We supply modular power cabinets for data centres. We need a plug-in power distribution module with its own circuit breaker, one for each rack that a cabinet feeds.

1. Supply: 208 V, 60 Hz, from phases L2 and L3; 30 A breaker, 24 A without end, 10 kA fault current. Each module also contacts earth and neutral. Other phase pairs will follow and should need no new moulds.
2. Output: 5 m of cord with one NEMA L6-30R outlet. The cord must hold a 156 N pull.
3. Cabinet bars: level, 3.2 mm thick, 20 wide. Heights above the guide slots' floor: earth 102, neutral 85.5, L3 69, L2 45, L1 21.5.
4. Cabinet front: a central lip 4 high, 2 thick and 40 wide. The bars start 143 mm behind its rear face. Guide slots are 65 across and 5 high. A 4 mm shelf, its middle at height 129, starts 92 mm behind the lip, with a central slot 4 wide and 30 deep.
5. Signals: a 2 x 11 receptacle, 2.54 pitch, centred at height 118, brings 5 V, RS-485 and a resistor that identifies the bay. Report current and breaker position; show status in front.
6. Room, without cord: 72 wide, 230 high, 200 deep. Mass with cord: 3 kg at most.
7. One person changes it without tools, with the supply locked out. Release takes 15 N at most, seating 50 N. A seated module stays locked in.
8. Power contacts must not make or part under load. Earth makes at least 2 mm before the phases.
9. Indoors, 0 to 30 °C, IP20 when fitted; 1,416 V insulation test for 60 s.
10. Volume: 20,000 a year. Works cost: 110 dollars at most, moulds excluded.
11. The maker is a plastics moulder with bench assembly. Ten new moulds at most; hand screwdrivers only.

**Design reasoning**

**What the bay and the load ask**

Sizes are in mm. Heights start at the guide rails' underside; depth y runs rearward, with the cabinet lip's rear face at y = -2.

The continuous load is 208 × 24 = 4,992 W. The hard loads are mechanical: seating the contacts, a 50 N push at the front, and 156 N on the cord.

**Fitting the circuit into the bay**

1. *A standard rail breaker.* The cost aim rules out a purpose-built switch. Two 17.8 poles, an 8.9 auxiliary switch and an 8.9 spacer take 53.4 of width. They sit on a 35 mm rail moulded into the housing, which saves a steel rail.

2. *Monitor board above the breaker.* Beside it, the devices, board, 9 mm transformers and two walls would take 53.4 + 1.6 + 9 + 4.4 = 68.4 of the 72 available, before clearances and solder pins. Above it, each phase core drops straight through its transformer into its terminal.

3. *Two side halves in PC-ABS V0.* A deep tub drawn from the front would lose 141.5 × tan 1° = 2.5 per side to draft, and would hide the terminals during wiring. Each half is at most 34 deep along its draw, rail and lap included, and the contents go in sideways. A 1 mm steel box has about 0.1 m² of skin, so it weighs 0.8 kg and still needs insulation. The plastic skin weighs about 0.26 kg at 2.2 thick. That matters because the cord alone takes about 1.4 kg of the 3 kg.

**Seating the contacts with 50 N**

4. *The door is the lever.* Four forks have eight tines. At 45 N each and 0.3 friction they drag with 8 × 45 × 0.3 = 108 N, so a direct push fails the limit. A separate steel lever would be stronger, but adds pieces and needs its own link to the interlock. The door's top stands 191.5 above its pin and its toe reaches 14.5 below it, a ratio of 13.

5. *Toe and heel work on the lip.* With the door open 80°, its heel meets the lip about 8 mm before home. Closing swings the toe behind the lip and draws the module in. Shut, the toe overlaps the lip by 3.5. Opening brings the heel against the lip's front and pushes the module out by about 8 mm.

6. *The toe needs gussets.* At 50 N, its tip carries 50 × 191.5 / 14.5 = 660 N. A bare 14 × 2.8 plate would see 660 × 3.9 / 18.3 = 141 MPa below its root radius, too much for PC-ABS. Three gussets bring this to about 28 MPa. Six cheeks share the load on the 5 mm pin.

7. *A sprung button holds the door.* Two hooks engage catches under its top. The spring rate is 70,000 × 0.6⁴ / (8 × 4.9³ × 5) = 1.9 N/mm, so 2.5 of preload and 3 of stroke give about 5 to 11 N.

**Switching off before parting**

8. *A finger on the door pulls the breaker OFF.* It lies behind the closed breaker's toggle tie, about 70 above the pin. At 8° it has moved 70 × sin 8° = 9.7 mm, before the heel bears on the lip. The same finger keeps the door from shutting on a closed breaker.

**Contacts that find their bars**

9. *Forks in silvered beryllium copper.* The throat is 2.85 for a 3.2 bar. Two tines give 2 × 1.9 × 2.85 = 10.8 mm², or 2.8 A/mm² at 30 A. Beside the screw hole 7.6 mm² remains, bridged by the ring terminal and screw where a lead is fitted.

10. *One block with five places.* Four are filled; L1 stays empty for other phase pairs. The earth pedestal is 6 high and the others 3, so earth leads by 3. The closest forks are 6.5 apart, with a barrier between them. PBT-GF30 V0 keeps the block stiff when warm.

**Cord, air and lights**

11. *The cord leaves above the shelf, rising at 35°.* A one-piece nylon clamp closes on lugs of both halves, so a pull goes into the housing before the terminals. Joining its jaws with a strap saves a loose piece.

12. *Air enters low on the right and leaves high on the left.* Each side has 46 holes of 4.5, about 730 mm², for an estimated loss of 7 W.

13. *A clear pipe carries three board lights to the front.* Lens studs carry them through the door.

**Making 20,000 a year**

- Eight moulds: two housing halves, door, button, block, light pipe, lens and clamp.
- Housing halves: drawn sideways, with vents, bosses and rails along the draw. Only the right needs a slide, for light and driver holes in its front.
- Door: drawn forward, with slides for the hinge bore and lifters for the catches.
- Forks: pierced, tapped and blanked from hardened strip, then tumbled and silvered. Spring: coiled. Label: die cut. Monitor board: FR4, with its parts soldered on.
- Bought: breaker, auxiliary switch, spacer, transformers, signal socket, outlet, cord, hinge post, screws and washers.

**Assembly, from the left half up**

1. Put the spacer on the left half's rail. Join breaker and auxiliary switch, attach the switch lead, and slide them on.
2. On the bench, fit forks, line leads and the signal socket with its lead to the block. Slide it in and connect the line leads.
3. Solder the transformers to the board, slide it in and plug in its leads.
4. Thread the outlet's shell and clamp onto the cord. Pass the two phase cores through the transformers, connect them and earth, and finish the outlet.
5. Add button and spring. Glue the light pipe into the right half and close the housing with three screws.
6. Tighten all four breaker terminals through the front holes, then close the cord clamp.
7. Glue in the lens, hang the door on its post and apply the label.
8. Test earth, insulation, readings, latch and interlock.

**Check against the brief**

1. Supply: breaker (30 A, 240 V, 10 kA) and 10 AWG conductors are rated for it; temperature rise and fault current to be tested. The spare L1 place allows other phase pairs without new moulds: met.
2. Cord and outlet: met, 5 m and one L6-30R. Pull: to be tested. An estimated 260 N per jaw after creep gives 2 × 260 × 0.3 = 156 N by friction, so any margin rests on the barbs. Their hold must be worked out before release; if it adds too little, the jaws need deeper barbs or a tighter bore.
3. Bars: met, forks at all four required heights. The bars start at y = 143 - 2 = 141 and the shorter forks end at 148.6, an overlap of 7.6.
4. Cabinet front: met; rails 64 across and 4.5 high in slots of 65 and 5, notch 6 high for the 4 mm shelf, central web 2.4 thick in its slot of 4, skirts 54.6 apart round the 40 mm lip.
5. Signals and status: connections and lights provided; readings to be tested.
6. Room: met, 64.4 × 206.5 × 176 over door and earth fork, within 72 × 230 × 200. Mass: estimated 2.3 kg of the 3 allowed, to be weighed.
7. No tools: met. Release: calculated 11 N, to be tested with friction. Seating: estimated 25 to 35 N, to be tested. Lock: toe and latch provide it; strength to be tested.
8. No switching under load: missed in one case. Someone can switch ON with the door open and then push or lever the module onto the bars, or lever it off them. Procedure alone can't prevent this: before release, a stop that holds the toggle OFF until the door is shut must be built in and pass its test. The model doesn't have this stop yet. Still to be worked out are how it drops in once the finger has pulled the toggle OFF, what force it must hold against a hand, and where it and its spring fit beside the toggle. The OFF action is to be tested with the bought breaker. Earth first: met, 3 mm, or 2.6 with the forks' end play at its worst. Tipping by the rails' 0.5 of play takes 0.5 × 57 / 89 = 0.3 more, which leaves 2.3 for the 2 asked.
9. Temperature, IP20 and insulation: to be tested.
10. Volume: the processes suit it. Cost: not costed; the standard breaker, moulded rail and combined door and lever serve it. Parts and labour must still be summed against the 110 dollars before moulds are ordered.
11. Moulds: met, eight of ten. Hand screwdrivers: met.

The main trade-off is a plastic lever under high local load. It saves pieces, but toe and hinge need repeated closing tests.

design.py (build123d, millimetres) builds the pieces and their assembly, and ends with product, the parts list, where each made piece names the folder of its shop programs. Its other words: bodies: what moves as one, the first standing still; joins: how the copies of a body hold; joints: a tree, each at 0 in the pose drawn; after: joints that move first; holds_by: the pair that keeps a setting, or hand, or load; lifted: off the floor for this move; stops: copies that meet at the end of a range; springs: their two ends; order: each copy with the way it comes from, and how far; show: about six seconds of the product at work; part_of: the larger machine; yearly: how many are made in a year; spec: the ratings, loads, sizes and flows of such a product; aside: pushed off its place meanwhile; tools: tool points with their payload; harnesses: wires and cables with their ends, holds and runs, cut to length. Part 1 of 2:

FILE: design.py
"""Plug-in power distribution module: 2 poles, 30 A, 208 V, with an L6-30R outlet on its cord."""
import math
from functools import cache

from build123d import *


# Housing. Points are (y, z) in its side; the seam is x = 0, and a half is drawn along x.
HALF, HEIGHT, FRONT, REAR, FLOOR = 29.5, 206, -15, 126.5, 2.5
WALL, DRAFT, RIB_DRAFT, SHUT_OFF = 2.2, 1, 0.6, 3
INNER = HALF - WALL
LAP, LAP_WALL, LAP_PLAY = 2, 1, 0.15  # lapped seam
CHIN_Y, STEP_Z, LEDGE_Z, BAY_Y = -8.5, 8, 149.5, 3
BELLY = 9  # the underside between the skirts, which passes over the cabinet's lip
NOTCH_Y, NOTCH_Z, NOTCH_W = 87.5, 126.3, 6  # takes the edge of the cabinet's bay
RAIL_Y, RAIL_X, RAIL_TOP, RAIL_PAD = (-2, 87), 32, 4.5, 2  # runs in the cabinet's guide slots
EAR_X, EAR_Y, EAR_Z = 15.5, 1.5, 201.3  # the roof steps down under the door's ears
SCREWS = [(6.5, 178), (96, 147.5), (80, 29)]
WELL_D, WELL_DEPTH, BOSS_D = 8.5, 14, 7.5
PILOT_D, CLEAR_D, BORE_DRAFT = 2.95, 4.1, 0.5  # for 3.5 thread-forming screws
FIN_T, FIN_H, FUNNEL = 1.6, 12, (4, 2.7)  # guides of board and block; length and width of their lead-in
VENT_D, VENT_PITCH = 4.5, 6.2
LOW_VENTS = (50.8, 21.5), [(0, 4)] * 3 + [(0, 7)] * 4 + [(1, 7)]  # first hole; each row's columns, upward
HIGH_VENTS = (22, 166), [(0, n) for n in (9, 9, 9, 8, 6, 5)]
LABEL_AT, LABEL_SIZE, LABEL_R, LABEL_T = (72, 65), (80, 94), 2, 0.25

# Cord face: its own y runs down the slope, its z along the cord.
CORD_D, CORD_AT, CORD_RISE = 12.5, (93, 178), 35
CORD_FACE = Plane((0, *CORD_AT), (1, 0, 0), (0, math.cos(math.radians(CORD_RISE)), math.sin(math.radians(CORD_RISE))))
KEYWAY_W, KEYWAY_DEPTH = 6.5, 3
LUG_X, LUG_FROM, LUG_TO, LUG_H = 6.5, 9.5, 24.5, 14.5
CLAMP_R, CLAMP_H, CLAMP_BORE, CLAMP_SCREW = 25.5, 20, 12, (16.5, 8.5)
JAW_WALL, JAW_PILOT, JAW_BOSS, JAW_RIBS = 2.1, 2.7, 7, (-11.5, 0)  # each screw forms its thread in the far jaw
GRIP_D, GRIP_H, BARB, BARBS_Z = 10, 12, 0.4, (2, 5.5, 9)  # three barbs step in to squeeze the jacket by 20%
JAW_SEAT = LUG_X + JAW_WALL

# Door: the lever that draws the module home and locks it in
DOOR_HALF, DOOR_Z = 32.2, (23.5, 206.5)
DOOR_WALL, DOOR_FACE, DOOR_RIB = 2, 3, 2
DOOR_CROWN, DOOR_EDGE, DOOR_REAR = -24.3, -20, 0.5
SCOOP_DEPTH, SCOOP_LENGTH, SCOOP_R = 4.3, 62, 42
WINDOW = (54.6, 48.4)
LIGHT_X, LIGHTS_Z, LIGHT_HOLE = 22, [167.5 + 7.2 * k for k in range(3)], (5.6, 3.8)
HINGE, SWING = (-2, 15), 80
PIN_D, PIN_L, PIN_PLAY, PIN_SEAT, PIN_THREAD = 5, 45, 0.25, 5.15, 12  # a binding post, which also ties the halves together
PIN_X = PIN_L / 2 + 0.1  # floors of its wells
HEEL_Y, HEEL_Z = -13, 7
HEEL_FACE = [(HEEL_Y - 2, DOOR_Z[0] + 1), (HEEL_Y, HEEL_Z)]
CHEEKS, CHEEK_PITCH, CHEEK_T, GUSSETS = 6, 6, 2.6, 3
KNEE_Z, KNEE_R = 29, 14  # the cheeks' throat, where the lever bends most
# The cabinet has a lip 4 high and 2 thick. The toe draws the module in behind it by 8 and stays there; the heel's sole pushes it out again.
TOE_Y, TOE_Z, TOE_T, TOE_HALF, TOE_R = HINGE[0], 0.5, 2.8, 7, 2
TOE_ROOT, SOLE_END = (TOE_Y, HEEL_Z - 0.6), (TOE_Y + 12, HEEL_Z - 0.3)
POCKET_X, POCKET_Z, POCKET_R = 16.5, 34, 23.6  # the heel's pocket
STOP_FACE = [Vector(22.3, 5.7), Vector(17, 5.8)]  # on the heel's tail, from the hinge; it meets a lug in the pocket
CHEEK_Y, RIB_Y, RIBS_Z = CHIN_Y - 1.3, -12.8, (31, 45, 54, 59.5)  # cheeks and cross ribs carry the heel's load to the door's sides
CATCH_X, CATCH_Y, CATCH_Z = (16.2, 23), (-12.5, -7.9), (202.4, 204.4)  # recess for a hook under each ear
# Interlock: a finger behind the closed breaker's tie. The opening door pulls the toggle 27 degrees, past its dead centre, so that it springs OFF
# before the module moves; and the door doesn't shut on a closed breaker.
FINGER_X, FINGER_Y, FINGER_Z, FINGER_ROOT = 23.2, (-16, -13.4), (84.8, 89), -19
LENS_Y, LENS_T, LENS_END = -18.3, 1.5, 4
DOOR_STOP_X, DOOR_DRAW, HEEL_DRAW = 25.4, 8, 22  # its stop ribs; how far back the drafts run

# Release button
BUTTON_HALF, BUTTON_Y, BUTTON_Z, PRESS = 15.5, (-22.6, -8.2), 201, 3
LIP_L, LIP_SLOPE = 3.3, 25  # the ends of its lip slope in, and clear the door when it is pressed
DECK_Y, DECK_Z, HOOK_X, HOOK_Z = (-12.2, -3.7), (197, EAR_Z - WALL), 21.5, 204.2
SPRING_Y, SPRING_Z, SPRING_D, SPRING_WIRE, SPRING_PRELOAD = -6.5, 185.5, 5.5, 0.6, 2.5
TONGUE_HALF, TONGUE_T, GUIDE_Z = 9, 2, 157  # runs in slots of the spring's shelf and of a rib below

# Modular devices to DIN 43880 (nose 45), on a seat of the EN 60715 rail's section, 35 +-0.3 wide
POLE, DEVICE_Z, NOSE_Y, NOSE, DEVICE_H = 17.8, 88, -13, 45, 85
SEAT_Y, SHOULDER_Y, FOOT = NOSE_Y + 68, NOSE_Y + 24, 5.5
SEAT_W, SEAT_LIP, SEAT_TROUGH, SEAT_DEPTH = 35.3, 1.6, 27, 7.5  # at the side walls; draft leaves 34.7 x 1 at the seam
DRIVER_D = 7  # holes through which all four cage screws are tightened in the shut housing
TERMINAL_Y, TERMINAL_DEPTH, CAGE_SCREWS = SEAT_Y - 24, 8, (35.5, -35.5)
POLES_X, AUX_X, SPACER_X = (0, POLE), -0.75 * POLE, -1.25 * POLE
TOGGLE, THROW = (-9.5, 77.5), 72

# Contact block. Places are (x, z, height of the pedestal); the forks grip the cabinet's bars, 3.2 thick.
BLOCK_Y, BLOCK_T, BLOCK_Z, FIELD_X, FIELD_Z = 121.2, 2.4, (11.9, 123.4), 24, (13.3, 123.2)
PLACES = {"PE": (-2, 102, 6), "N": (-6, 85.5, 3), "L3": (1, 69, 3), "L2": (1, 45, 3), "L1": (4, 21.5, 3)}
FITTED = ("PE", "N", "L3", "L2")
SLEEVE = 9  # a pedestal and the collar behind it together
FORK_T, FORK_W, FORK_L, THROAT, TINE = 1.9, 10, 22, 2.85, 2.85
TAIL_W, TAIL_L, TAIL_HOLE, FLOAT = 8, 20.5, 16.3, 0.3  # the tail floats in the block, kept by its terminal
BARRIERS, BARRIER_H = [(109.5, 23), (93.7, 15), (78, 17), (56.5, 23), (32.5, 23), (14.8, 23)], 14  # z, half length
EARTH_RIB = [(-13.5, 109.5), (-9, 105.5), (-9, 97), (-5.5, 93.7)]
GUARD_W, GUARD_GAP, GUARD_L = 14, 9.8, 23  # inside, two walls at each terminal part it from the next and keep its ring from turning
BLOCK_SLOTS = [(-13.5, 102), (14, 85.5), (-13.5, 45)]
SOCKET_Z, SOCKET_BODY, SOCKET_PITCH = 118, (31, 6.5), 2.54
SOCKET_TAIL, TIE_BAR = 10, (-3 * SOCKET_PITCH, 113.3)  # its pins end in solder tails, and their lead is tied to a bar of the block

# Monitor board, light pipe and current transformers
BOARD_Z, BOARD_T, BOARD_HALF, BOARD_Y = 140, 1.6, 27, (-12.2, 64)
BOARD_TOP = BOARD_Z + BOARD_T
PIPE_D, LEDS_Y = 2, [-7.8 + 2.9 * k for k in range(3)]
BOARD_FINS_Y, BLOCK_FINS_Z = (3, 46), (30, 104)
PLUGS_X = (-17, -5)  # to the cabinet, to the auxiliary switch
CT_D, CT_H, CT_BORE, CT_PINS = 17, 9, 7, [(-2.5, 6.5), (2.5, 6.5)]

# Outlet, NEMA L6-30R to WD 6: its own z runs from the face to the cord.
OUTLET = Plane((-124.5, -156, 28), (1, 0, 0), (0, 1, 0))
FACE_D, FACE_L, SHELL_D, SHELL_Z, FLARE_D, JAW_TURN = 45.5, 40, 49.5, (34, 79), 56, -35
BLADE_R, BLADES = 12.7, [(-55, 52), (55, 46), (168, 38)]  # earth, X, Y: each slot's start and arc
WIRE_R, WIRE_Z, WIRE_WELL = 9, 28, 8  # the cores end in wells in its body
FACE_SCREW_R, OUTLET_JAW_H, OUTLET_JAW_SCREW = 17.8, 13, (17, 17.5, 4.5)


def at_x(x):
    return Plane.YZ.offset(x)


def at_y(y):
    """Sketches are (x, z), and its normal points to the front."""
    return Plane.XZ.offset(-y)


def span(u0, u1, v0, v1, radius=0, mode=Mode.ADD):
    """A rectangle between bounds, in the open sketch."""
    with Locations(((u0 + u1) / 2, (v0 + v1) / 2)):
        RectangleRounded(u1 - u0, v1 - v0, radius, mode=mode) if radius else Rectangle(u1 - u0, v1 - v0, mode=mode)


def discs(plane, centres, d):
    with BuildSketch(plane) as sketch:
        with Locations(*centres):
            Circle(d / 2)
    return sketch.sketch


def on_slope(down, out):
    point = CORD_FACE.from_local_coords((0, down, out))
    return point.Y, point.Z


def lean(length, angle=DRAFT):
    return length * math.tan(math.radians(angle))


def side_outline(inset=0):
    """An inset outline follows the belly, not the skirt."""
    crest, foot = (on_slope((CORD_AT[1] - z) / math.cos(math.radians(CORD_RISE)), 0) for z in (HEIGHT, LEDGE_Z))
    keyway = [on_slope(s * KEYWAY_W / 2, out) for s, out in ((1, 0), (1, -KEYWAY_DEPTH), (-1, -KEYWAY_DEPTH), (-1, 0))]
    tail = (116, FLOOR)
    bottom = [(CHIN_Y, BELLY), (REAR, BELLY)] if inset else [(CHIN_Y, STEP_Z), (-3, FLOOR), tail, (118, STEP_Z), (REAR, STEP_Z)]
    with BuildSketch() as outline:
        Polygon(*bottom, (REAR, NOTCH_Z), (NOTCH_Y, NOTCH_Z), (NOTCH_Y, NOTCH_Z + NOTCH_W), (118, NOTCH_Z + NOTCH_W), (REAR, 135),
                (REAR, LEDGE_Z), foot, *keyway, crest, (FRONT, HEIGHT),
                (FRONT, DEVICE_Z + 26), (BAY_Y, DEVICE_Z + 25), (BAY_Y, DEVICE_Z - 25), (CHIN_Y, DEVICE_Z - 25.6), align=None)
        for corner, radius in ((crest, 7), (foot, 5)):
            fillet(outline.vertices().sort_by_distance(corner)[0], radius)
        offset(amount=-inset) if inset else fillet(outline.vertices().sort_by_distance(tail)[0], 6)
    return outline.sketch


def under_belly():
    with BuildPart() as room:
        with BuildSketch(at_y(REAR + 2)):
            Polygon((0, -1 - lean(INNER, SHUT_OFF)), (INNER, -1), (INNER, BELLY - lean(INNER, RIB_DRAFT)), (0, BELLY), align=None)
        extrude(amount=REAR + 2 - FRONT)
    return room.part


def lug_outlines(inset=0):
    with BuildSketch(Plane((0, *CORD_AT), CORD_FACE.z_dir, (1, 0, 0))) as lugs:
        span(0.1 if inset else -1, LUG_H - inset, LUG_FROM + inset, LUG_TO - inset, 1)
        if inset:  # boss round the screw
            span(CLAMP_SCREW[1] - 3.6, LUG_H + 3, CLAMP_SCREW[0] - 3.6, CLAMP_SCREW[0] + 3.6, 3.5, mode=Mode.SUBTRACT)
        mirror(about=Plane.XZ)
    return lugs.sketch


def ear_step(grow=0):
    with BuildPart() as step:
        with BuildSketch(at_x(HALF)):
            span(FRONT - 5, EAR_Y + grow, EAR_Z - grow, HEIGHT + 5)
        extrude(amount=EAR_X - grow - HALF, taper=DRAFT)
    return step.part


def rail_wedge(x):
    """From x to the seam; the guide rail's ends lean with it, where core shuts on cavity."""
    with BuildPart() as wedge:
        with BuildSketch(at_x(x)):
            grow = lean(RAIL_X - x, SHUT_OFF)
            span(RAIL_Y[0] - grow, RAIL_Y[1] + grow, 0, RAIL_TOP)
        extrude(amount=-x, taper=-SHUT_OFF)
    return wedge.part


@cache
def housing_outside(right):
    """What a half shows, as a solid on +x."""
    (y0, z0), rows = LOW_VENTS if right else HIGH_VENTS
    with BuildPart() as rail:
        with BuildSketch(at_y(REAR)):
            Polygon((INNER, RAIL_PAD + 0.05), (HALF, RAIL_PAD), (HALF, 0), (RAIL_X, 0), (RAIL_X, RAIL_TOP), (INNER, RAIL_TOP), align=None)
        extrude(amount=REAR - FRONT)
        add(rail_wedge(RAIL_X), mode=Mode.INTERSECT)
    with BuildPart() as half:
        extrude(Plane.YZ * side_outline(), HALF, dir=(1, 0, 0), taper=DRAFT)
        chamfer(half.faces().sort_by(Axis.X)[-1].edges(), 0.4)
        add([ear_step(), under_belly()], mode=Mode.SUBTRACT)
        extrude(lug_outlines(), LUG_X, dir=(1, 0, 0), taper=DRAFT)
        with BuildSketch(Plane.YZ):  # web in the notch
            span(NOTCH_Y - 1, 118, NOTCH_Z - 1, NOTCH_Z + NOTCH_W + 1)
        extrude(amount=1.2)
        add(rail.part)
        extrude(discs(at_x(HALF), SCREWS, WELL_D), -WELL_DEPTH, taper=DRAFT, mode=Mode.SUBTRACT)
        extrude(discs(at_x(HALF), [HINGE], WELL_D), PIN_X - HALF, taper=DRAFT, mode=Mode.SUBTRACT)
        vents = [(y0 + k * VENT_PITCH, z0 + j * VENT_PITCH) for j, row in enumerate(rows) for k in range(*row)]
        extrude(discs(at_x(HALF), vents, VENT_D), -WALL, mode=Mode.SUBTRACT)
        if not right:
            with BuildSketch(at_x(HALF)), Locations(LABEL_AT):
                RectangleRounded(LABEL_SIZE[0] + 1, LABEL_SIZE[1] + 1, LABEL_R + 0.5)
            extrude(amount=-LABEL_T, mode=Mode.SUBTRACT)
    return half.part


def guide_fins():
    """Slotted fins hold board and block upright in one half, and funnel them into the other."""
    (length, flare), tip = FUNNEL, INNER - FIN_H - 0.1
    with BuildPart() as fins:
        with BuildSketch(at_x(INNER)):
            with Locations(*[(y, BOARD_Z + BOARD_T / 2) for y in BOARD_FINS_Y]):
                Rectangle(FIN_T, 10)
            with Locations(*[(BLOCK_Y - 2, z) for z in BLOCK_FINS_Z]):
                Rectangle(4.4, FIN_T)
        extrude(amount=-FIN_H, taper=RIB_DRAFT)
        for plane, low, high in ((Plane.XZ, BOARD_Z, BOARD_TOP + 0.2), (Plane.XY, BLOCK_Y - 0.1, REAR)):
            with BuildSketch(plane):
                Polygon((INNER, low), (INNER, high), (tip + length, high + 0.08), (tip, high + flare), (tip, low - flare), (tip + length, low - 0.08), align=None)
            extrude(amount=HEIGHT, both=True, mode=Mode.SUBTRACT)
    return fins.part


@cache
def housing_room():
    """The inside of a half, less the bosses and ribs that stand on its side wall."""
    lug = [Vector(HINGE) + Vector(r, STOP_FACE[0].Y - 0.1 + lean(STOP_FACE[0].X - r)).rotate(Axis.Z, SWING) for r in (17, POCKET_R + 1)]
    with BuildPart() as room:
        extrude(Plane.YZ * side_outline(WALL), INNER, dir=(1, 0, 0), taper=DRAFT)
        add(ear_step(WALL), mode=Mode.SUBTRACT)
        for centres, floor, d, end in ((SCREWS, HALF - WELL_DEPTH, BOSS_D, 0), ([HINGE], PIN_X, 10, POCKET_X)):
            extrude(discs(at_x(INNER), centres, WELL_D + 4), floor - WALL - INNER, taper=DRAFT, mode=Mode.SUBTRACT)
            extrude(discs(at_x(floor), centres, d), end - floor, taper=RIB_DRAFT, mode=Mode.SUBTRACT)
        with BuildSketch(at_x(INNER)):  # ribs that reach the seam
            with Locations(HINGE):  # heel pocket
                for r, mode in ((POCKET_R + 2.8, Mode.ADD), (POCKET_R, Mode.SUBTRACT)):
                    RegularPolygon(r, 8, major_radius=False, rotation=22.5, mode=mode)
            span(-40, CHIN_Y, -20, 50, mode=Mode.SUBTRACT)
            span(-40, 40, -20, FLOOR, mode=Mode.SUBTRACT)
            Polygon(*lug, *[(CHIN_Y, p.Y) for p in lug[::-1]], align=None)
            with Locations(*[on_slope(s * CLAMP_SCREW[0], -5) for s in (1, -1)]):  # gussets under the lugs
                Rectangle(9, 2, rotation=CORD_RISE)
            span(FRONT, SPRING_Y + 4.4, SPRING_Z - 1.6, SPRING_Z + 1.2)  # spring shelf
            span(FRONT, DECK_Y[0] + TONGUE_T + 1.2, GUIDE_Z - 1, GUIDE_Z + 1)  # the tongue's lower guide
            with Locations((0, DEVICE_Z)), GridLocations(0, NOSE + 3.6, 1, 2):  # ribs on the breaker's shoulders
                span(BAY_Y + 1, SHOULDER_Y - 0.05, -0.9, 0.9)
            span(SEAT_Y, SEAT_Y + SEAT_LIP, DEVICE_Z - SEAT_W / 2, DEVICE_Z + SEAT_W / 2)  # breaker seat
            span(SEAT_Y, SEAT_Y + SEAT_DEPTH, DEVICE_Z - SEAT_TROUGH / 2, DEVICE_Z + SEAT_TROUGH / 2)
            span(SEAT_Y - 1, SEAT_Y + SEAT_DEPTH - 2, DEVICE_Z - SEAT_TROUGH / 2 + 2, DEVICE_Z + SEAT_TROUGH / 2 - 2, mode=Mode.SUBTRACT)
        extrude(amount=-INNER, taper=RIB_DRAFT, mode=Mode.SUBTRACT)
        with BuildSketch(at_x(INNER)):  # stops of the block and the board
            span(BLOCK_Y - 1.9, BLOCK_Y - 0.1, 16, 118)
            span(BOARD_Y[1] + 0.4, BOARD_Y[1] + 1.9, BOARD_Z - 1.5, BOARD_TOP + 1.5)
        extrude(amount=-3, mode=Mode.SUBTRACT)
        add(guide_fins(), mode=Mode.SUBTRACT)
    return room.part


def tongue_slot(z):
    """How far along x, and the bounds, of the slot for the button's drafted tongue at that height."""
    thinner = lean(DECK_Z[0] - z, BORE_DRAFT)
    return TONGUE_HALF - thinner + 0.15, (DECK_Y[0] + thinner - 0.1, DECK_Y[0] + TONGUE_T - thinner + 0.1, z - 3, z + 3)


def housing_half(right):
    r = DRIVER_D / 2
    with BuildPart() as half:
        add(housing_outside(right))
        add(housing_room(), mode=Mode.SUBTRACT)
        extrude(lug_outlines(WALL), LUG_X - WALL, dir=(1, 0, 0), taper=DRAFT, mode=Mode.SUBTRACT)
        with BuildSketch(Plane.YZ):  # rebate on the right, lip on the left
            add(side_outline(WALL - LAP_WALL - LAP_PLAY * right))
            add(side_outline(WALL + LAP_PLAY * right), mode=Mode.SUBTRACT)
        extrude(amount=LAP + LAP_PLAY, mode=Mode.SUBTRACT) if right else extrude(amount=-LAP)
        for x, bounds in ((INNER, (BAY_Y - 0.4, BAY_Y + 4, DEVICE_Z - NOSE / 2 - 0.2, DEVICE_Z + NOSE / 2 + 0.2)),  # breaker's nose
                          (FIELD_X, (REAR - WALL - 0.8, REAR + 1, *FIELD_Z)),  # contact block
                          (POCKET_X, (CHIN_Y - 1, HINGE[0], 0, POCKET_Z)), (POCKET_X, (CHIN_Y, HINGE[0] + POCKET_R, 0, HINGE[1])),  # heel
                          *[(r, (FRONT - 1, CHIN_Y + 3, DEVICE_Z + dz - r, DEVICE_Z + dz + r)) for dz in CAGE_SCREWS],  # driver, first pole
                          tongue_slot(SPRING_Z), tongue_slot(GUIDE_Z),
                          (HOOK_X + 0.5, (FRONT - 1, BUTTON_Y[1] + 0.2, BUTTON_Z - PRESS - 0.2, HEIGHT + 1))):  # button
            with BuildSketch(at_x(-LAP)):
                span(*bounds)
                offset(amount=lean(x + LAP, RIB_DRAFT), kind=Kind.INTERSECTION)
            extrude(amount=x + LAP, taper=RIB_DRAFT, mode=Mode.SUBTRACT)
        extrude(discs(CORD_FACE, [(0, 0)], CORD_D + 1.5), 7, both=True, mode=Mode.SUBTRACT)
        extrude(discs(Plane.XY.offset(SPRING_Z), [(0, SPRING_Y)], SPRING_D + 0.6), 2, mode=Mode.SUBTRACT)
        extrude(discs(Plane.YZ, SCREWS, CLEAR_D if right else PILOT_D), HALF, taper=BORE_DRAFT, mode=Mode.SUBTRACT)
        extrude(discs(Plane.YZ, [HINGE], PIN_SEAT), HALF, mode=Mode.SUBTRACT)
        extrude(discs(Plane.YZ, [on_slope(s * CLAMP_SCREW[0], CLAMP_SCREW[1]) for s in (1, -1)], CLEAR_D), LUG_X, mode=Mode.SUBTRACT)
        if right:
            add(front_bores(), mode=Mode.SUBTRACT)
    return half.part


def front_bores(reach=12):
    """For the light pipe, and for the driver at the second pole."""
    with BuildPart() as bores:
        extrude(discs(at_y(FRONT + WALL + 0.6), [(LIGHT_X, z) for z in LIGHTS_Z], PIPE_D + 0.2), reach)
        extrude(discs(at_y(CHIN_Y + 3), [(POLES_X[1], DEVICE_Z + dz) for dz in CAGE_SCREWS], DRIVER_D), reach)
    return bores.part


def make_right_half():
    return housing_half(True)


def make_left_half():
    return mirror(housing_half(False), Plane.YZ)


@cache
def door_tray(inset=0, face=0):
    """The crowned door with its finger scoop as a solid, drafted toward the back; its crown is set in by face."""
    half, edge, crown = DOOR_HALF - inset, DOOR_EDGE + face, DOOR_CROWN + face
    front, back = (half + lean(y - DOOR_REAR) for y in (edge, DOOR_DRAW))
    sweep_r = SCOOP_LENGTH ** 2 / (2 * SCOOP_DEPTH)
    with BuildPart() as tray:
        with BuildSketch() as section:
            with BuildLine():
                Polyline((front, edge), (back, DOOR_DRAW), (-back, DOOR_DRAW), (-front, edge))
                ThreePointArc((-front, edge), (0, crown), (front, edge))
            make_face()
            fillet(section.vertices().group_by(Axis.Y)[0], 0.6 if inset else 1.5)
        extrude(amount=HEIGHT + 5)
        with BuildSketch(at_y(DOOR_DRAW + 1)):
            grow = lean(DOOR_DRAW + 1 - DOOR_REAR) - inset
            span(-40, 40, DOOR_Z[0] - grow, DOOR_Z[1] + grow)
        extrude(amount=40, taper=DRAFT, mode=Mode.INTERSECT)
        with BuildSketch(Plane.XY.offset(DOOR_Z[1] + 1)), Locations((0, DOOR_CROWN + SCOOP_DEPTH - SCOOP_R)):
            Circle(SCOOP_R + inset)
        revolve(axis=Axis((0, DOOR_CROWN + SCOOP_DEPTH - sweep_r, DOOR_Z[1] + 1), (-1, 0, 0)), revolution_arc=15, mode=Mode.SUBTRACT)
    return tray.part


def button_outline(play=0):
    with BuildSketch() as outline:
        with Locations((0, BUTTON_Z + 1.5)):
            Ellipse(BUTTON_HALF + play, 7 + play)
        half = BUTTON_HALF + play
        Polygon((-half, BUTTON_Z + 1.5), (half, BUTTON_Z + 1.5), (half - 0.2, HEIGHT + 7), (0.2 - half, HEIGHT + 7), align=None)
    return outline.sketch


@cache
def door_outside():
    face = at_y(DOOR_CROWN - 1)
    with BuildPart() as fields:  # recesses for the circuit's labels
        with BuildSketch(face):
            with Locations((0, 126)), GridLocations(18.2, 0, 3, 1):
                Rectangle(17.4, 24)
            span(-18, 18, 28.5, 42.5, 1)
        extrude(amount=-8)
        add(door_tray(0.3, 0.3), mode=Mode.SUBTRACT)
    with BuildPart() as door:
        add(door_tray())
        add(fields.part, mode=Mode.SUBTRACT)
        with BuildSketch(face), Locations((0, DEVICE_Z)):
            RectangleRounded(*WINDOW, 0.8)
        extrude(amount=DOOR_CROWN - 1 - FINGER_Y[0], taper=DRAFT, mode=Mode.SUBTRACT)
        with BuildSketch(Plane.XY.offset(FINGER_Z[0])):  # the finger thickens toward the jamb
            Polygon((FINGER_X, FINGER_Y[0]), (WINDOW[0] / 2, FINGER_ROOT), (WINDOW[0] / 2, FINGER_Y[0]), align=None)
        extrude(amount=FINGER_Z[1] - FINGER_Z[0])
        with BuildSketch(at_x(FINGER_X - 1)):  # the finger's ramp lies along the tie
            front, rear, z = FINGER_ROOT, FINGER_Y[1], FINGER_Z[0]
            Polygon((front - 0.3, z - 1), (rear - 0.6, z - 0.8), (rear - 0.6, z), (front - 0.3, z + lean(rear - front - 0.3, THROW / 2)), align=None)
        extrude(amount=WINDOW[0] / 2 + 0.7 - FINGER_X, mode=Mode.SUBTRACT)
        with BuildSketch(face), Locations(*[(LIGHT_X, z) for z in LIGHTS_Z]):
            SlotOverall(*LIGHT_HOLE, rotation=90)
        extrude(amount=DOOR_CROWN - 1 - LENS_Y, mode=Mode.SUBTRACT)
        loft([face * button_outline(1), at_y(DOOR_DRAW + 1) * button_outline(0.55)], mode=Mode.SUBTRACT)
    return door.part


def door_toe():
    """Stands under the heel's sole on a round root, with gussets behind it."""
    with BuildPart() as toe:
        with BuildSketch(at_y(TOE_Y)), GridLocations((2 * TOE_HALF - CHEEK_T) / (GUSSETS - 1), 0, GUSSETS, 1):
            span(-CHEEK_T / 2, CHEEK_T / 2, 0, HEEL_Z + 1)
        extrude(amount=TOE_Y - SOLE_END[0], taper=BORE_DRAFT)
        with BuildSketch(Plane.YZ):
            Polygon((TOE_Y, HEEL_Z), (TOE_Y, TOE_Z), (TOE_Y + TOE_T, TOE_Z), (SOLE_END[0], HEEL_Z), align=None)
        extrude(amount=TOE_HALF + 1, both=True, mode=Mode.INTERSECT)
        with BuildSketch(Plane.YZ) as face:
            Polygon(HEEL_FACE[1], TOE_ROOT, (TOE_Y, TOE_Z), (TOE_Y + TOE_T, TOE_Z), (TOE_Y + TOE_T, HEEL_Z), align=None)
            fillet(face.vertices().sort_by_distance(TOE_ROOT)[0], TOE_R)
        extrude(amount=TOE_HALF, both=True)
    return toe.part


def door_heel():
    """Lever below the hinge, on cheeks that run up behind the face as ribs; their tails stop the open door."""
    tip, knee = (Vector(HINGE) + point for point in STOP_FACE)
    root = DOOR_CROWN + DOOR_WALL
    with BuildPart() as heel:
        with BuildSketch(Plane.YZ) as side:
            Polygon((root, DOOR_Z[0] + 1), *HEEL_FACE, TOE_ROOT, SOLE_END, (tip.X - 1, HEEL_Z), tip, knee,
                    (CHEEK_Y, KNEE_Z), (CHEEK_Y, RIBS_Z[1]), (RIB_Y, RIBS_Z[-1]), (root, RIBS_Z[-1]), align=None)
            fillet(side.vertices().sort_by_distance((CHEEK_Y, KNEE_Z))[0], KNEE_R)
        extrude(amount=POCKET_X, both=True)
        with BuildSketch(at_y(root)):
            with GridLocations(CHEEK_PITCH, 0, CHEEKS, 1):
                span(-CHEEK_T / 2, CHEEK_T / 2, -1, DOOR_Z[0] + 1.5)
                span(-DOOR_RIB / 2, DOOR_RIB / 2, 0, DEVICE_Z)
            with GridLocations(CHEEK_PITCH * (CHEEKS - 1), 0, 2, 1):  # the outer two carry most, and stay thick behind the label
                span(-CHEEK_T / 2, CHEEK_T / 2, 0, RIBS_Z[1] - 3)
        extrude(amount=root - HEEL_DRAW, taper=BORE_DRAFT, mode=Mode.INTERSECT)
        with BuildSketch(Plane.YZ):  # front wall; the sole spreads the toe's load over all the cheeks
            Polygon(*HEEL_FACE, TOE_ROOT, SOLE_END, (SOLE_END[0], SOLE_END[1] + WALL), (HEEL_Y + WALL - 0.3, HEEL_Z + WALL + 0.1),
                    (HEEL_FACE[0][0] + WALL, HEEL_FACE[0][1]), align=None)
        extrude(amount=CHEEK_PITCH * (CHEEKS - 1) / 2, both=True)
        add(door_toe())
    return heel.part


def hinge_bore(reach=HALF):
    with BuildPart() as bore:
        extrude(discs(Plane.YZ, [HINGE], PIN_D + PIN_PLAY), reach, both=True)
    return bore.part


def make_door():
    with BuildPart() as hollow:
        add(door_tray(DOOR_WALL, DOOR_FACE))
        with BuildSketch(at_y(DOOR_CROWN)), Locations((0, DEVICE_Z)):  # window frame
            RectangleRounded(WINDOW[0] + 2.8, WINDOW[1] + 3.2, 1.5)
        extrude(amount=DOOR_CROWN - FRONT + 1.2, taper=RIB_DRAFT, mode=Mode.SUBTRACT)
        with BuildSketch(at_y(DOOR_CROWN)), Locations(*[(0, z) for z in RIBS_Z]):  # cross ribs
            Rectangle(2 * DOOR_HALF, DOOR_RIB)
        extrude(amount=DOOR_CROWN - RIB_Y, taper=BORE_DRAFT, mode=Mode.SUBTRACT)
        with BuildSketch(at_y(FINGER_Y[1])):  # interlock finger
            span(FINGER_X, DOOR_HALF, *FINGER_Z)
        extrude(amount=FINGER_Y[1] - DOOR_CROWN, taper=-RIB_DRAFT, mode=Mode.SUBTRACT)
        with BuildSketch(at_y(DOOR_CROWN)):  # ribs that stop the door on the housing
            span(DOOR_STOP_X, DOOR_STOP_X + 1.5, 118, 196)
            mirror(about=Plane.YZ)
        extrude(amount=DOOR_CROWN - FRONT - lean(DOOR_STOP_X), taper=RIB_DRAFT, mode=Mode.SUBTRACT)
        with BuildSketch(at_y(DOOR_CROWN)):  # seat of the lens
            span(LIGHT_X - 3.2, DOOR_STOP_X + 0.7, LIGHTS_Z[0] - LENS_END - 0.5, LIGHTS_Z[2] + LENS_END + 0.5)
        extrude(amount=DOOR_CROWN - LENS_Y, mode=Mode.SUBTRACT)
        with BuildSketch(at_y(DOOR_CROWN)):  # catches under the ears
            span(BUTTON_HALF - 1, CATCH_X[0] + 2, CATCH_Z[0] - 0.2, HEIGHT + 1)
            span(HOOK_X - 1.6, HOOK_X + 0.2, CATCH_Z[0] - 0.2, HEIGHT + 1)
            mirror(about=Plane.YZ)
        extrude(amount=DOOR_CROWN - DOOR_REAR + 2, taper=RIB_DRAFT, mode=Mode.SUBTRACT)
        with BuildSketch(Plane.YZ):  # their ramps press the hooks down as the door shuts
            Polygon((CATCH_Y[1] + 0.7, CATCH_Z[0] - 0.3), (DOOR_REAR, CATCH_Z[0] - 0.3), (DOOR_REAR, HOOK_Z), (DOOR_REAR - 2.3, HOOK_Z), align=None)
        extrude(amount=CATCH_X[1] + 2, both=True)
        with BuildSketch(Plane.XY.offset(CATCH_Z[0] - 1)):
            span(*CATCH_X, *CATCH_Y)
            mirror(about=Plane.YZ)
        extrude(amount=CATCH_Z[1] - CATCH_Z[0] + 1)
        with BuildSketch(Plane.XY.offset(CATCH_Z[0])):  # the ears' lead-in over the housing's roof
            Polygon(*[(s * (EAR_X + x), DOOR_REAR + y) for s in (1, -1) for x, y in ((0, -2.7), (2, 1.3))[::s]], align=None)
        extrude(amount=HEIGHT + 1 - CATCH_Z[0])
        with BuildSketch(Plane.XY):  # the bottom is open round the housing's chin
            edges = [(DOOR_HALF - DOOR_WALL + lean(y - DOOR_REAR), y) for y in (RIB_Y, DOOR_DRAW)]
            Polygon(*edges, *[(-x, y) for x, y in edges[::-1]], align=None)
        extrude(amount=DOOR_Z[0] + 4)
        with BuildSketch(Plane.YZ):  # rear edge
            Polygon((-7, DOOR_Z[0] - 0.5), (DOOR_DRAW, 0), (DOOR_DRAW, HEIGHT + 1), (DOOR_REAR, HEIGHT + 1), (DOOR_REAR, 27), align=None)
        extrude(amount=DOOR_HALF + 1, both=True)
    with BuildPart() as door:
        add(door_outside())
        add(hollow.part, mode=Mode.SUBTRACT)
        add(door_heel())
        add(hinge_bore(), mode=Mode.SUBTRACT)
    return door.part


def lip_reliefs():
    top, low = HEIGHT - 1, BUTTON_Z - 1
    with BuildPart() as reliefs:
        with BuildSketch(at_y(BUTTON_Y[0])):
            Polygon((BUTTON_HALF, top), (BUTTON_HALF - lean(top - low, LIP_SLOPE), low), (BUTTON_HALF + 1, low), align=None)
            mirror(about=Plane.YZ)
        extrude(amount=-LIP_L)
    return reliefs.part


def make_button():
    """Straddles the housing's front wall; its deck carries two hooks and stops under the roof."""
    (front, rear), (deck_front, deck_rear) = BUTTON_Y, DECK_Y
    with BuildPart() as hooks:
        with BuildSketch(Plane.XY.offset(DECK_Z[1])):
            span(-HOOK_X, HOOK_X, deck_front, rear)
        extrude(amount=HOOK_Z - DECK_Z[1], taper=DRAFT)
        top = hooks.faces().sort_by(Axis.Z)[-1]
        chamfer(top.edges().sort_by(Axis.Y)[0], 3, 2.2, reference=top)  # ramp for the closing door
    with BuildPart() as button:
        with BuildSketch(Plane.YZ):  # head and sloping chin
            Polygon((front + 0.1, HEIGHT), (front, BUTTON_Z + 1.5), (front + 2.2, BUTTON_Z + 1.3), (FRONT - 2.6, BUTTON_Z - 2.8),
                    (FRONT - 2.3, 194), (FRONT - 0.35, 194), (FRONT - 0.2, BUTTON_Z),
                    (rear - lean(BUTTON_Z - DECK_Z[1]), BUTTON_Z), (rear - lean(HEIGHT - DECK_Z[1]), HEIGHT), align=None)
        extrude(amount=BUTTON_HALF, both=True)
        extrude(at_y(0) * button_outline(), 30, dir=(0, -1, 0), mode=Mode.INTERSECT)
        add(lip_reliefs(), mode=Mode.SUBTRACT)
        with BuildSketch(Plane.XY.offset(DECK_Z[0])):  # deck
            span(0.2 - INNER, INNER - 0.2, deck_front, deck_rear)
        extrude(amount=DECK_Z[1] - DECK_Z[0])
        add(hooks.part)
        with BuildSketch(Plane.XY.offset(HEIGHT)):  # finger pocket
            span(2 - BUTTON_HALF, BUTTON_HALF - 2, front + 2.4, rear - 3.5, 0.8)
        extrude(amount=-2.8, taper=5, mode=Mode.SUBTRACT)
        with BuildSketch(Plane.XY.offset(DECK_Z[0])):  # guide tongue
            span(-TONGUE_HALF, TONGUE_HALF, deck_front, deck_front + TONGUE_T)
        extrude(amount=GUIDE_Z - 2 - DECK_Z[0], taper=BORE_DRAFT)
        extrude(discs(Plane.XY.offset(DECK_Z[0]), [(0, SPRING_Y)], SPRING_D - 2 * SPRING_WIRE - 0.5), -7.5, taper=2)
    return button.part


def make_spring():
    with BuildPart() as spring:
        with BuildSketch():
            Circle(SPRING_D / 2)
            Circle(SPRING_D / 2 - SPRING_WIRE, mode=Mode.SUBTRACT)
        extrude(amount=DECK_Z[0] - SPRING_Z)
    return spring.part


def make_light_pipe():
    """Three rods from the board's LEDs to the housing's front, on x = 0."""
    foot, tip = BOARD_TOP + 1.2, FRONT + lean(LIGHT_X)
    stop = tip + WALL + 0.02
    with BuildPart() as pipe:
        for y, z in zip(LEDS_Y, LIGHTS_Z):
            with BuildLine(Plane.YZ):
                FilletPolyline((y, foot), (y, z), (tip, z), radius=y - stop)  # two diameters and more
            with BuildSketch(Plane.XY.offset(foot)), Locations((0, y)):
                Circle(PIPE_D / 2)
            sweep()
        chamfer([e for face in pipe.faces().filter_by(Axis.Y) for e in face.edges()], 0.25)  # lead-in
        with BuildSketch(Plane.YZ):  # tie bars; the upper one seats on the front wall
            span(LEDS_Y[0], LEDS_Y[2], foot + 4, foot + 7)
            span(stop, stop + 1.2, LIGHTS_Z[0], LIGHTS_Z[2])
        extrude(amount=0.6, both=True)
    return pipe.part


def make_lens():
    """Three studs that carry the light through the door, on a strip that seats behind it; y = 0 is the strip's front."""
    with BuildPart() as lens:
        with BuildSketch(at_y(0)):
            span(-2.4, 2.4, LIGHTS_Z[0] - LENS_END, LIGHTS_Z[2] + LENS_END, 1)
        extrude(amount=-LENS_T)
        with BuildSketch(at_y(0)), Locations(*[(0, z) for z in LIGHTS_Z]):
            SlotOverall(LIGHT_HOLE[0] - 0.2, LIGHT_HOLE[1] - 0.2, rotation=90)
        extrude(amount=3.5, taper=RIB_DRAFT)
        extrude(discs(at_y(LENS_T), [(0, z) for z in LIGHTS_Z], 3.4), -1.5, taper=3)  # they reach back to the light pipe
    return lens.part


def make_block():
    """Sleeves for the forks and barriers between them; y = 0 is its inner face."""
    with BuildPart() as block:
        with BuildSketch(at_y(0)):
            span(0.2 - INNER, INNER - 0.2, *BLOCK_Z, 1)
        extrude(amount=-BLOCK_T)
        chamfer(block.faces().sort_by(Axis.Y)[-1].edges(), 1)  # lead-in
        for x, z, high in PLACES.values():
            for y, length in ((BLOCK_T, -high), (0, SLEEVE - high)):
                with BuildSketch(at_y(y)), Locations((x, z)):
                    RectangleRounded(FORK_T + 4.4, TAIL_W + 4, 0.8)
                extrude(amount=length, taper=DRAFT)
        with BuildSketch(at_y(BLOCK_T)):
            for z, half in BARRIERS:
                span(-half, half, z - 0.9, z + 0.9)
        extrude(amount=-BARRIER_H, taper=RIB_DRAFT)
        with BuildSketch(at_y(BLOCK_T)):
            with BuildLine():
                FilletPolyline(*EARTH_RIB, radius=2)
            trace(line_width=1.4)
        extrude(amount=-2.5)
        with BuildSketch(at_y(0)):
            with Locations(*[(x + 1.5, z) for x, z, _ in PLACES.values()]), GridLocations(0, GUARD_GAP + 1.7, 1, 2):
                Rectangle(GUARD_W, 1.7)
            with Locations(TIE_BAR):
                Rectangle(6, 1.8)
        extrude(amount=GUARD_L, taper=RIB_DRAFT)
        with BuildSketch(at_y(0)):
            with Locations(*[place[:2] for place in PLACES.values()]):
                Rectangle(FORK_T + FLOAT, TAIL_W + FLOAT)
            with Locations(*BLOCK_SLOTS):
                Rectangle(2, 5)
            with Locations((0, SOCKET_Z)):
                Rectangle(*SOCKET_BODY)
        extrude(amount=BARRIER_H, both=True, mode=Mode.SUBTRACT)
    return block.part


def fork_outline():
    """(x, y, corner radius) round the fork; x = 0 is its shoulder. Each tine presses on the bar with about 45 N."""
    tail, wide, throat = TAIL_W / 2, FORK_W / 2, THROAT / 2
    side = [(-TAIL_L, tail, 2), (0, tail, 0), (0, wide, 0.5), (6, wide, 0), (FORK_L, wide - 0.5, 1), (FORK_L, throat + 1.1, 0.8),
            (FORK_L - 2.6, throat, 1.5), (FORK_L - 3.6, throat, 1.5), (FORK_L - 7, wide - 0.28 - TINE, 0), (6, wide - TINE, 0), (2.5, wide - TINE, 1.5)]
    return [(x, -y, radius) for x, y, radius in side] + side[::-1]


def make_fork():
    corners = fork_outline()
    with BuildPart() as fork:
        with BuildSketch() as blank:
            Polygon(*[c[:2] for c in corners], align=None)
            for x, y, radius in corners:
                if radius:
                    fillet(blank.vertices().sort_by_distance((x, y))[0], radius)
            with Locations((-TAIL_HOLE, 0)):
                Circle(2, mode=Mode.SUBTRACT)  # M4
        extrude(amount=FORK_T)
    return fork.part


def jaw_screws(depth=0):
    """Where the two screws' heads bear, one in each jaw, or so much further along them."""
    return [Rot(0, 0, turn) * Pos(JAW_SEAT - depth, -CLAMP_SCREW[0], CLAMP_SCREW[1]) * Rot(0, 90, 0) for turn in (0, 180)]


def grip_profile():
    """(radius, z) up the jaws' bore; each barb's edge faces the housing, and bites when the cord is pulled."""
    r, points = GRIP_D / 2 + len(BARBS_Z) * (BARB + 0.04), []
    points.append((r + 0.03, 0))
    for z in BARBS_Z:
        points += [(r, z), (r - BARB, z)]
        r -= BARB + 0.04
    return [*points, (r, GRIP_H)]


@cache
def clamp_outside(radius=CLAMP_R, high=CLAMP_H, strap=True):
    """Two domed jaws on a strap, with keys that ride in a groove; z is along the cord."""
    bore = CLAMP_BORE / 2
    with BuildPart() as clamp:
        with BuildSketch() as jaw:  # a jaw: flat on the lugs, with a saddle for the cord
            Circle(bore + 2.3)
            span(LUG_X, 30, -30, 30)
            span(-30, 1.5, -30, 30, mode=Mode.SUBTRACT)
            fillet(jaw.vertices().sort_by_distance((LUG_X, 0))[:2], 1)
        extrude(amount=high + 1, taper=RIB_DRAFT)
        mirror(about=Plane.YZ)
        with BuildSketch(Plane.XZ) as section:
            Polygon((radius, 0), (radius - 0.4, high - 2.5), (15.5, high - 1.5), (14.5, high), (bore + 0.9, high), *grip_profile()[::-1], align=None)
            fillet(section.vertices().sort_by_distance((radius, high))[0], 6)
        revolve(mode=Mode.INTERSECT)
        if strap:
            with BuildSketch():
                SlotCenterToCenter(2 * radius - 2, 2 * LUG_X + 3, rotation=90)
                SlotCenterToCenter(2 * radius - 2, 2 * LUG_X + 0.6, rotation=90, mode=Mode.SUBTRACT)
                span(-10, 10, -40, radius - 3, mode=Mode.SUBTRACT)
            extrude(amount=3)
        with BuildSketch():  # keys
            span(radius - 1.9, radius - 0.35, 0.3 - KEYWAY_W / 2, KEYWAY_W / 2 - 0.3)
            mirror(about=Plane.YZ)
        extrude(amount=0.3 - KEYWAY_DEPTH)
    return clamp.part


def jaw_holes(reach=30):
    with BuildPart() as holes:
        for seat, middle in zip(jaw_screws(), jaw_screws(JAW_SEAT)):
            extrude(discs(Plane(seat), [(0, 0)], 7.2), reach)
            extrude(discs(Plane(seat), [(0, 0)], CLEAR_D - 0.3), -JAW_SEAT)
            extrude(discs(Plane(middle), [(0, 0)], JAW_PILOT), -reach, taper=-BORE_DRAFT)
    return holes.part


def jaw_hollow():
    with BuildPart() as hollow:
        with BuildSketch(Plane.XZ) as section:
            Polygon((0, 0), (CLAMP_R - JAW_WALL, 0), (CLAMP_R - JAW_WALL - 0.4, CLAMP_H - 3.7), (0, CLAMP_H - 3.7), align=None)
            fillet(section.vertices().sort_by_distance((CLAMP_R, CLAMP_H))[0], 5)
        revolve()
        with BuildSketch():
            span(JAW_SEAT + 0.1, 30, -30, 30)
        extrude(amount=CLAMP_H, taper=RIB_DRAFT, mode=Mode.INTERSECT)
        with BuildSketch(Plane.XY.offset(CLAMP_H)), Locations(*[(0, y) for y in JAW_RIBS]):  # ribs behind the saddle
            Rectangle(2 * CLAMP_R, 1.8)
        extrude(amount=0.5 - CLAMP_H, taper=RIB_DRAFT, mode=Mode.SUBTRACT)
        with BuildSketch(Plane.XY.offset(CLAMP_H)):  # boss for the other jaw's screw, cored by a slot
            span(0, 15.8, CLAMP_SCREW[0] - JAW_BOSS / 2 - 0.15, 30)
            span(10.4, 11.9, 0, 30, mode=Mode.SUBTRACT)
        extrude(amount=CLAMP_SCREW[1] - JAW_BOSS / 2 - CLAMP_H, taper=RIB_DRAFT, mode=Mode.SUBTRACT)
    return hollow.part


def make_clamp():
    with BuildPart() as clamp:
        add(clamp_outside())
        add([jaw_hollow().rotate(Axis.Z, turn) for turn in (0, 180)], mode=Mode.SUBTRACT)
        add(jaw_holes(), mode=Mode.SUBTRACT)
    return clamp.part


def make_label():
    with BuildPart() as label:
        with BuildSketch():
            RectangleRounded(*LABEL_SIZE, LABEL_R)
        extrude(amount=LABEL_T)
    return label.part


def make_board():
    with BuildPart() as board:
        with BuildSketch():
            span(-BOARD_HALF, BOARD_HALF, *BOARD_Y)
            with Locations(*[(x, TERMINAL_Y) for x in POLES_X]):
                Circle(CT_BORE / 2, mode=Mode.SUBTRACT)
                with Locations(*CT_PINS):
                    Circle(0.5, mode=Mode.SUBTRACT)
        extrude(amount=BOARD_T)
    return board.part


# Bought parts
def make_transformer():
    with BuildPart() as transformer:
        Cylinder(CT_D / 2, CT_H, align=(Align.CENTER, Align.CENTER, Align.MIN))
        fillet(transformer.edges().sort_by(Axis.Z)[-1], 1.5)
        Cylinder(CT_BORE / 2, 3 * CT_H, mode=Mode.SUBTRACT)
        extrude(discs(Plane.XY, CT_PINS, 0.8), -3)
    return transformer.part


def modular_case(width):
    """DIN 43880 outline with an EN 60715 foot, about the middle of its nose's height."""
    with BuildPart() as case:
        with BuildSketch(Plane.YZ):
            span(SHOULDER_Y, SEAT_Y + FOOT, -DEVICE_H / 2, DEVICE_H / 2, 1.5)
            span(NOSE_Y, SEAT_Y, -NOSE / 2, NOSE / 2, 0.8)
            span(SEAT_Y, SEAT_Y + FOOT, -16, 16, mode=Mode.SUBTRACT)
            span(SEAT_Y, SEAT_Y + SEAT_LIP + 0.05, -SEAT_W / 2 - 0.05, SEAT_W / 2 + 0.05, mode=Mode.SUBTRACT)
        extrude(amount=width / 2, both=True)
        chamfer([e for face in case.faces().filter_by(Axis.X) for e in face.edges() if e.center().Y < SHOULDER_Y], 0.3)
    return case.part


def make_breaker():
    pivot = [(TOGGLE[0], TOGGLE[1] - DEVICE_Z)]
    with BuildPart() as breaker:
        for x in POLES_X:
            add(modular_case(POLE).moved(Pos(x, 0, 0)))
            extrude(discs(at_x(x), pivot, 15), POLE / 2 - 0.3, both=True)
            extrude(discs(at_x(x), pivot, 15.4), 5.2, both=True, mode=Mode.SUBTRACT)
            with Locations(*[(x, TERMINAL_Y, s * DEVICE_H / 2) for s in (1, -1)]):  # cage clamps
                Box(9, 8, 2 * TERMINAL_DEPTH, mode=Mode.SUBTRACT)
            extrude(discs(at_y(SHOULDER_Y), [(x, dz) for dz in CAGE_SCREWS], 7), -6, mode=Mode.SUBTRACT)
        extrude(discs(at_x(POLE / 2), pivot, 3.1), POLE - 2, both=True, mode=Mode.SUBTRACT)
    return breaker.part


def make_toggle():
    """Both poles' toggles and their tie, about the pivot, pointing to -y."""
    with BuildPart() as toggle:
        for x in POLES_X:
            with BuildSketch(at_x(x)):
                Circle(7.4)
                span(-11, 0, -2, 2)
            extrude(amount=5, both=True)
        with BuildSketch(at_x(POLE / 2)):
            span(-15, -9.5, -2.8, 2.8, 0.8)
        extrude(amount=POLE - 0.6, both=True)
        extrude(discs(at_x(POLE / 2), [(0, 0)], 3), POLE - 2.1, both=True)
    return toggle.part


def make_aux_switch():
    with BuildPart() as switch:
        add(modular_case(POLE / 2))
        with Locations(*[(0, TERMINAL_Y + dy, DEVICE_H / 2) for dy in (-4, 4)]):
            Box(4, 4, 8, mode=Mode.SUBTRACT)
    return switch.part


def make_spacer():
    with BuildPart() as spacer:
        add(modular_case(POLE / 2))
        with Locations((2.5, NOSE_Y, 2 - NOSE / 2)):
            Box(2, 2, 3)
    return spacer.part


def make_socket():
    """A shrouded header with a funnel mouth. It snaps into the block's window and floats there; z = 0 is the block's outer face."""
    with BuildPart() as socket:
        with BuildSketch():
            Rectangle(34, 9.5)
        extrude(amount=6)
        with BuildSketch(Plane.XY.offset(6)):
            Rectangle(30.5, 6.5)
        extrude(amount=-5, mode=Mode.SUBTRACT)
        chamfer(socket.faces().sort_by(Axis.Z)[-1].inner_wires()[0].edges(), 1.1)
        with BuildSketch():
            Rectangle(SOCKET_BODY[0] - 0.5, SOCKET_BODY[1] - 0.5)
        extrude(amount=-7)
        with BuildSketch(Plane.XZ):
            x = SOCKET_BODY[0] / 2
            Polygon((x - 0.3, -6), (x + 0.55, -BLOCK_T - 0.05), (x - 0.3, -BLOCK_T - 0.05), align=None)
            mirror(about=Plane.YZ)
        extrude(amount=1.5, both=True)
        add(make_socket_pins(), mode=Mode.SUBTRACT)
    return socket.part


def make_socket_pins():
    with BuildPart() as pins:
        with BuildSketch():  # held in the socket's floor
            Rectangle(27, 3.2)
        extrude(amount=0.5)
        with BuildSketch(Plane.XY.offset(-SOCKET_TAIL)), GridLocations(SOCKET_PITCH, SOCKET_PITCH, 11, 2):
            Rectangle(0.64, 0.64)
        extrude(amount=SOCKET_TAIL + 4.8)
    return pins.part


def ring_sector(r0, r1, start, arc):
    with BuildSketch() as sector:
        Circle(r1)
        Circle(r0, mode=Mode.SUBTRACT)
        Polygon((0, 0), *[Vector(2 * r1, 0).rotate(Axis.Z, a) for a in (start, start + arc)], align=None, mode=Mode.INTERSECT)
    return sector.sketch


def face_screws():
    return [place * Pos(0, 0, 3) * Rot(180, 0, 0) for place in PolarLocations(FACE_SCREW_R, 3, 30)]


def make_outlet_body():
    with BuildPart() as body:
        Cylinder(FACE_D / 2, FACE_L, align=(Align.CENTER, Align.CENTER, Align.MIN))
        fillet(body.edges().sort_by(Axis.Z)[0], 1.5)
        for start, arc in BLADES:
            extrude(ring_sector(BLADE_R - 1.2, BLADE_R + 1.2, start, arc), WIRE_Z, dir=(0, 0, 1), mode=Mode.SUBTRACT)
            well = Vector(WIRE_R, 0).rotate(Axis.Z, start + arc / 2)
            extrude(discs(Plane.XY.offset(WIRE_Z - 4), [well], WIRE_WELL), FACE_L, mode=Mode.SUBTRACT)
        extrude(ring_sector(BLADE_R - 4, BLADE_R, sum(BLADES[0]) - 11, 11), 20, dir=(0, 0, 1), mode=Mode.SUBTRACT)  # earth key
        with BuildSketch(), PolarLocations(FACE_SCREW_R, 3, 30):
            Circle(2.9)
        extrude(amount=3, mode=Mode.SUBTRACT)
    return body.part


def make_outlet_contact():
    with BuildPart() as contact:
        extrude(Plane.XY.offset(1.5) * ring_sector(BLADE_R + 0.5, BLADE_R + 1.2, -18, 36), 20, dir=(0, 0, 1))
        extrude(Plane.XY.offset(1.5) * ring_sector(BLADE_R - 1.2, BLADE_R - 0.8, -18, 36), 20, dir=(0, 0, 1))
        extrude(Plane.XY.offset(20) * ring_sector(BLADE_R - 1.2, BLADE_R + 1.2, -18, 36), WIRE_Z - 20, dir=(0, 0, 1))
        extrude(discs(Plane.XY.offset(WIRE_Z), [(WIRE_R, 0)], WIRE_WELL), -4)  # terminal
    return contact.part

def make_outlet_shell():
    (z0, z1), r, bore = SHELL_Z, SHELL_D / 2, FACE_D / 2
    with BuildPart() as shell:
        with BuildSketch(Plane.XY.offset(z0 + 2)):  # grip ribs
            Polygon(*[Vector(r - 0.5 * (k % 2), 0).rotate(Axis.Z, 2.5 * k) for k in range(144)], align=None)
            Circle(r - 1, mode=Mode.SUBTRACT)
        extrude(amount=29)
        with Locations((r, 0, z0 + 17)):  # plain name field
            Box(6, 24, 12, mode=Mode.SUBTRACT)
        with BuildSketch(Plane.XZ):
            Polygon((bore, z0), (r, z0), (r, z0 + 2), (r - 0.6, z0 + 2), (r - 0.6, z1 - 10), (FLARE_D / 2, z1 - 3.5), (FLARE_D / 2, z1),
                    (CORD_D / 2 + 1, z1), (CORD_D / 2 + 1, z1 - 4), (bore, z1 - 4), align=None)
        revolve()
        with BuildSketch(Plane.XY.offset(z1)):  # lugs
            span(-LUG_X, LUG_X, LUG_FROM, LUG_TO)
            mirror(about=Plane.XZ)
        extrude(amount=OUTLET_JAW_H - 4)
        with Locations((0, 0, z1)):
            Box(FLARE_D + 1, KEYWAY_W, 2 * KEYWAY_DEPTH, mode=Mode.SUBTRACT)
        with Locations((r, 0, z0)):  # aligning notch
            Box(6, 3, 3, mode=Mode.SUBTRACT)
    return shell.part


def make_outlet_clamp():
    x, y, z = OUTLET_JAW_SCREW
    with BuildPart() as clamp:
        add(clamp_outside(FLARE_D / 2 - 0.5, OUTLET_JAW_H, False))
        with BuildSketch():  # gland ring
            Circle(CLAMP_BORE / 2 + 2)
            Circle(CLAMP_BORE / 2, mode=Mode.SUBTRACT)
        extrude(amount=2)
        extrude(discs(at_x(x), [(y, z), (-y, z)], 5.8), 12, mode=Mode.SUBTRACT)
    return clamp.part


def pan_head(d, high):
    with BuildPart() as head:
        Cylinder(d / 2, high, align=(Align.CENTER, Align.CENTER, Align.MIN))
        fillet(head.edges().sort_by(Axis.Z)[-1], 0.45 * high)
        with BuildSketch(Plane.XY.offset(high)):
            Rectangle(0.55 * d, 0.13 * d)
            Rectangle(0.13 * d, 0.55 * d)
        extrude(amount=-0.55 * high, mode=Mode.SUBTRACT)
    return head.part


def make_screw(d, length, head_d, head_h):
    with BuildPart() as screw:
        add(pan_head(head_d, head_h))
        Cylinder(d / 2, length, align=(Align.CENTER, Align.CENTER, Align.MAX))
        chamfer(screw.edges().sort_by(Axis.Z)[0], 0.4)
    return screw.part


def make_lock_washer():
    """Conical, drawn as pressed flat."""
    with BuildPart() as washer:
        with BuildSketch():
            Circle(4.5)
            Circle(2.15, mode=Mode.SUBTRACT)
        extrude(amount=WASHER_T)
    return washer.part


def make_hinge_pin():
    with BuildPart() as pin:
        add(make_screw(PIN_D, PIN_L, 8, 2))
        extrude(discs(Plane.XY.offset(-PIN_L), [(0, 0)], 4), PIN_THREAD, mode=Mode.SUBTRACT)  # M4
    return pin.part


def tail_screw(name):
    """The point of a fork's tail on which its ring terminal lies."""
    x, z, high = PLACES[name]
    return Vector(x + FORK_T / 2, BLOCK_Y + BLOCK_T + high - TAIL_HOLE, z)


def on_tail(name, x):
    return Pos(tail_screw(name) + (x + RING_T * (name != "N"), 0, 0)) * Rot(0, 90, 0)


RING_T, WASHER_T = 1, 1  # a screw with a conical washer clamps each ring terminal to its tail; N has no lead
SOCKET = Plane((0, BLOCK_Y + BLOCK_T, SOCKET_Z), (1, 0, 0), (0, 1, 0)).location
JAWS = OUTLET.location * Rot(0, 0, JAW_TURN)
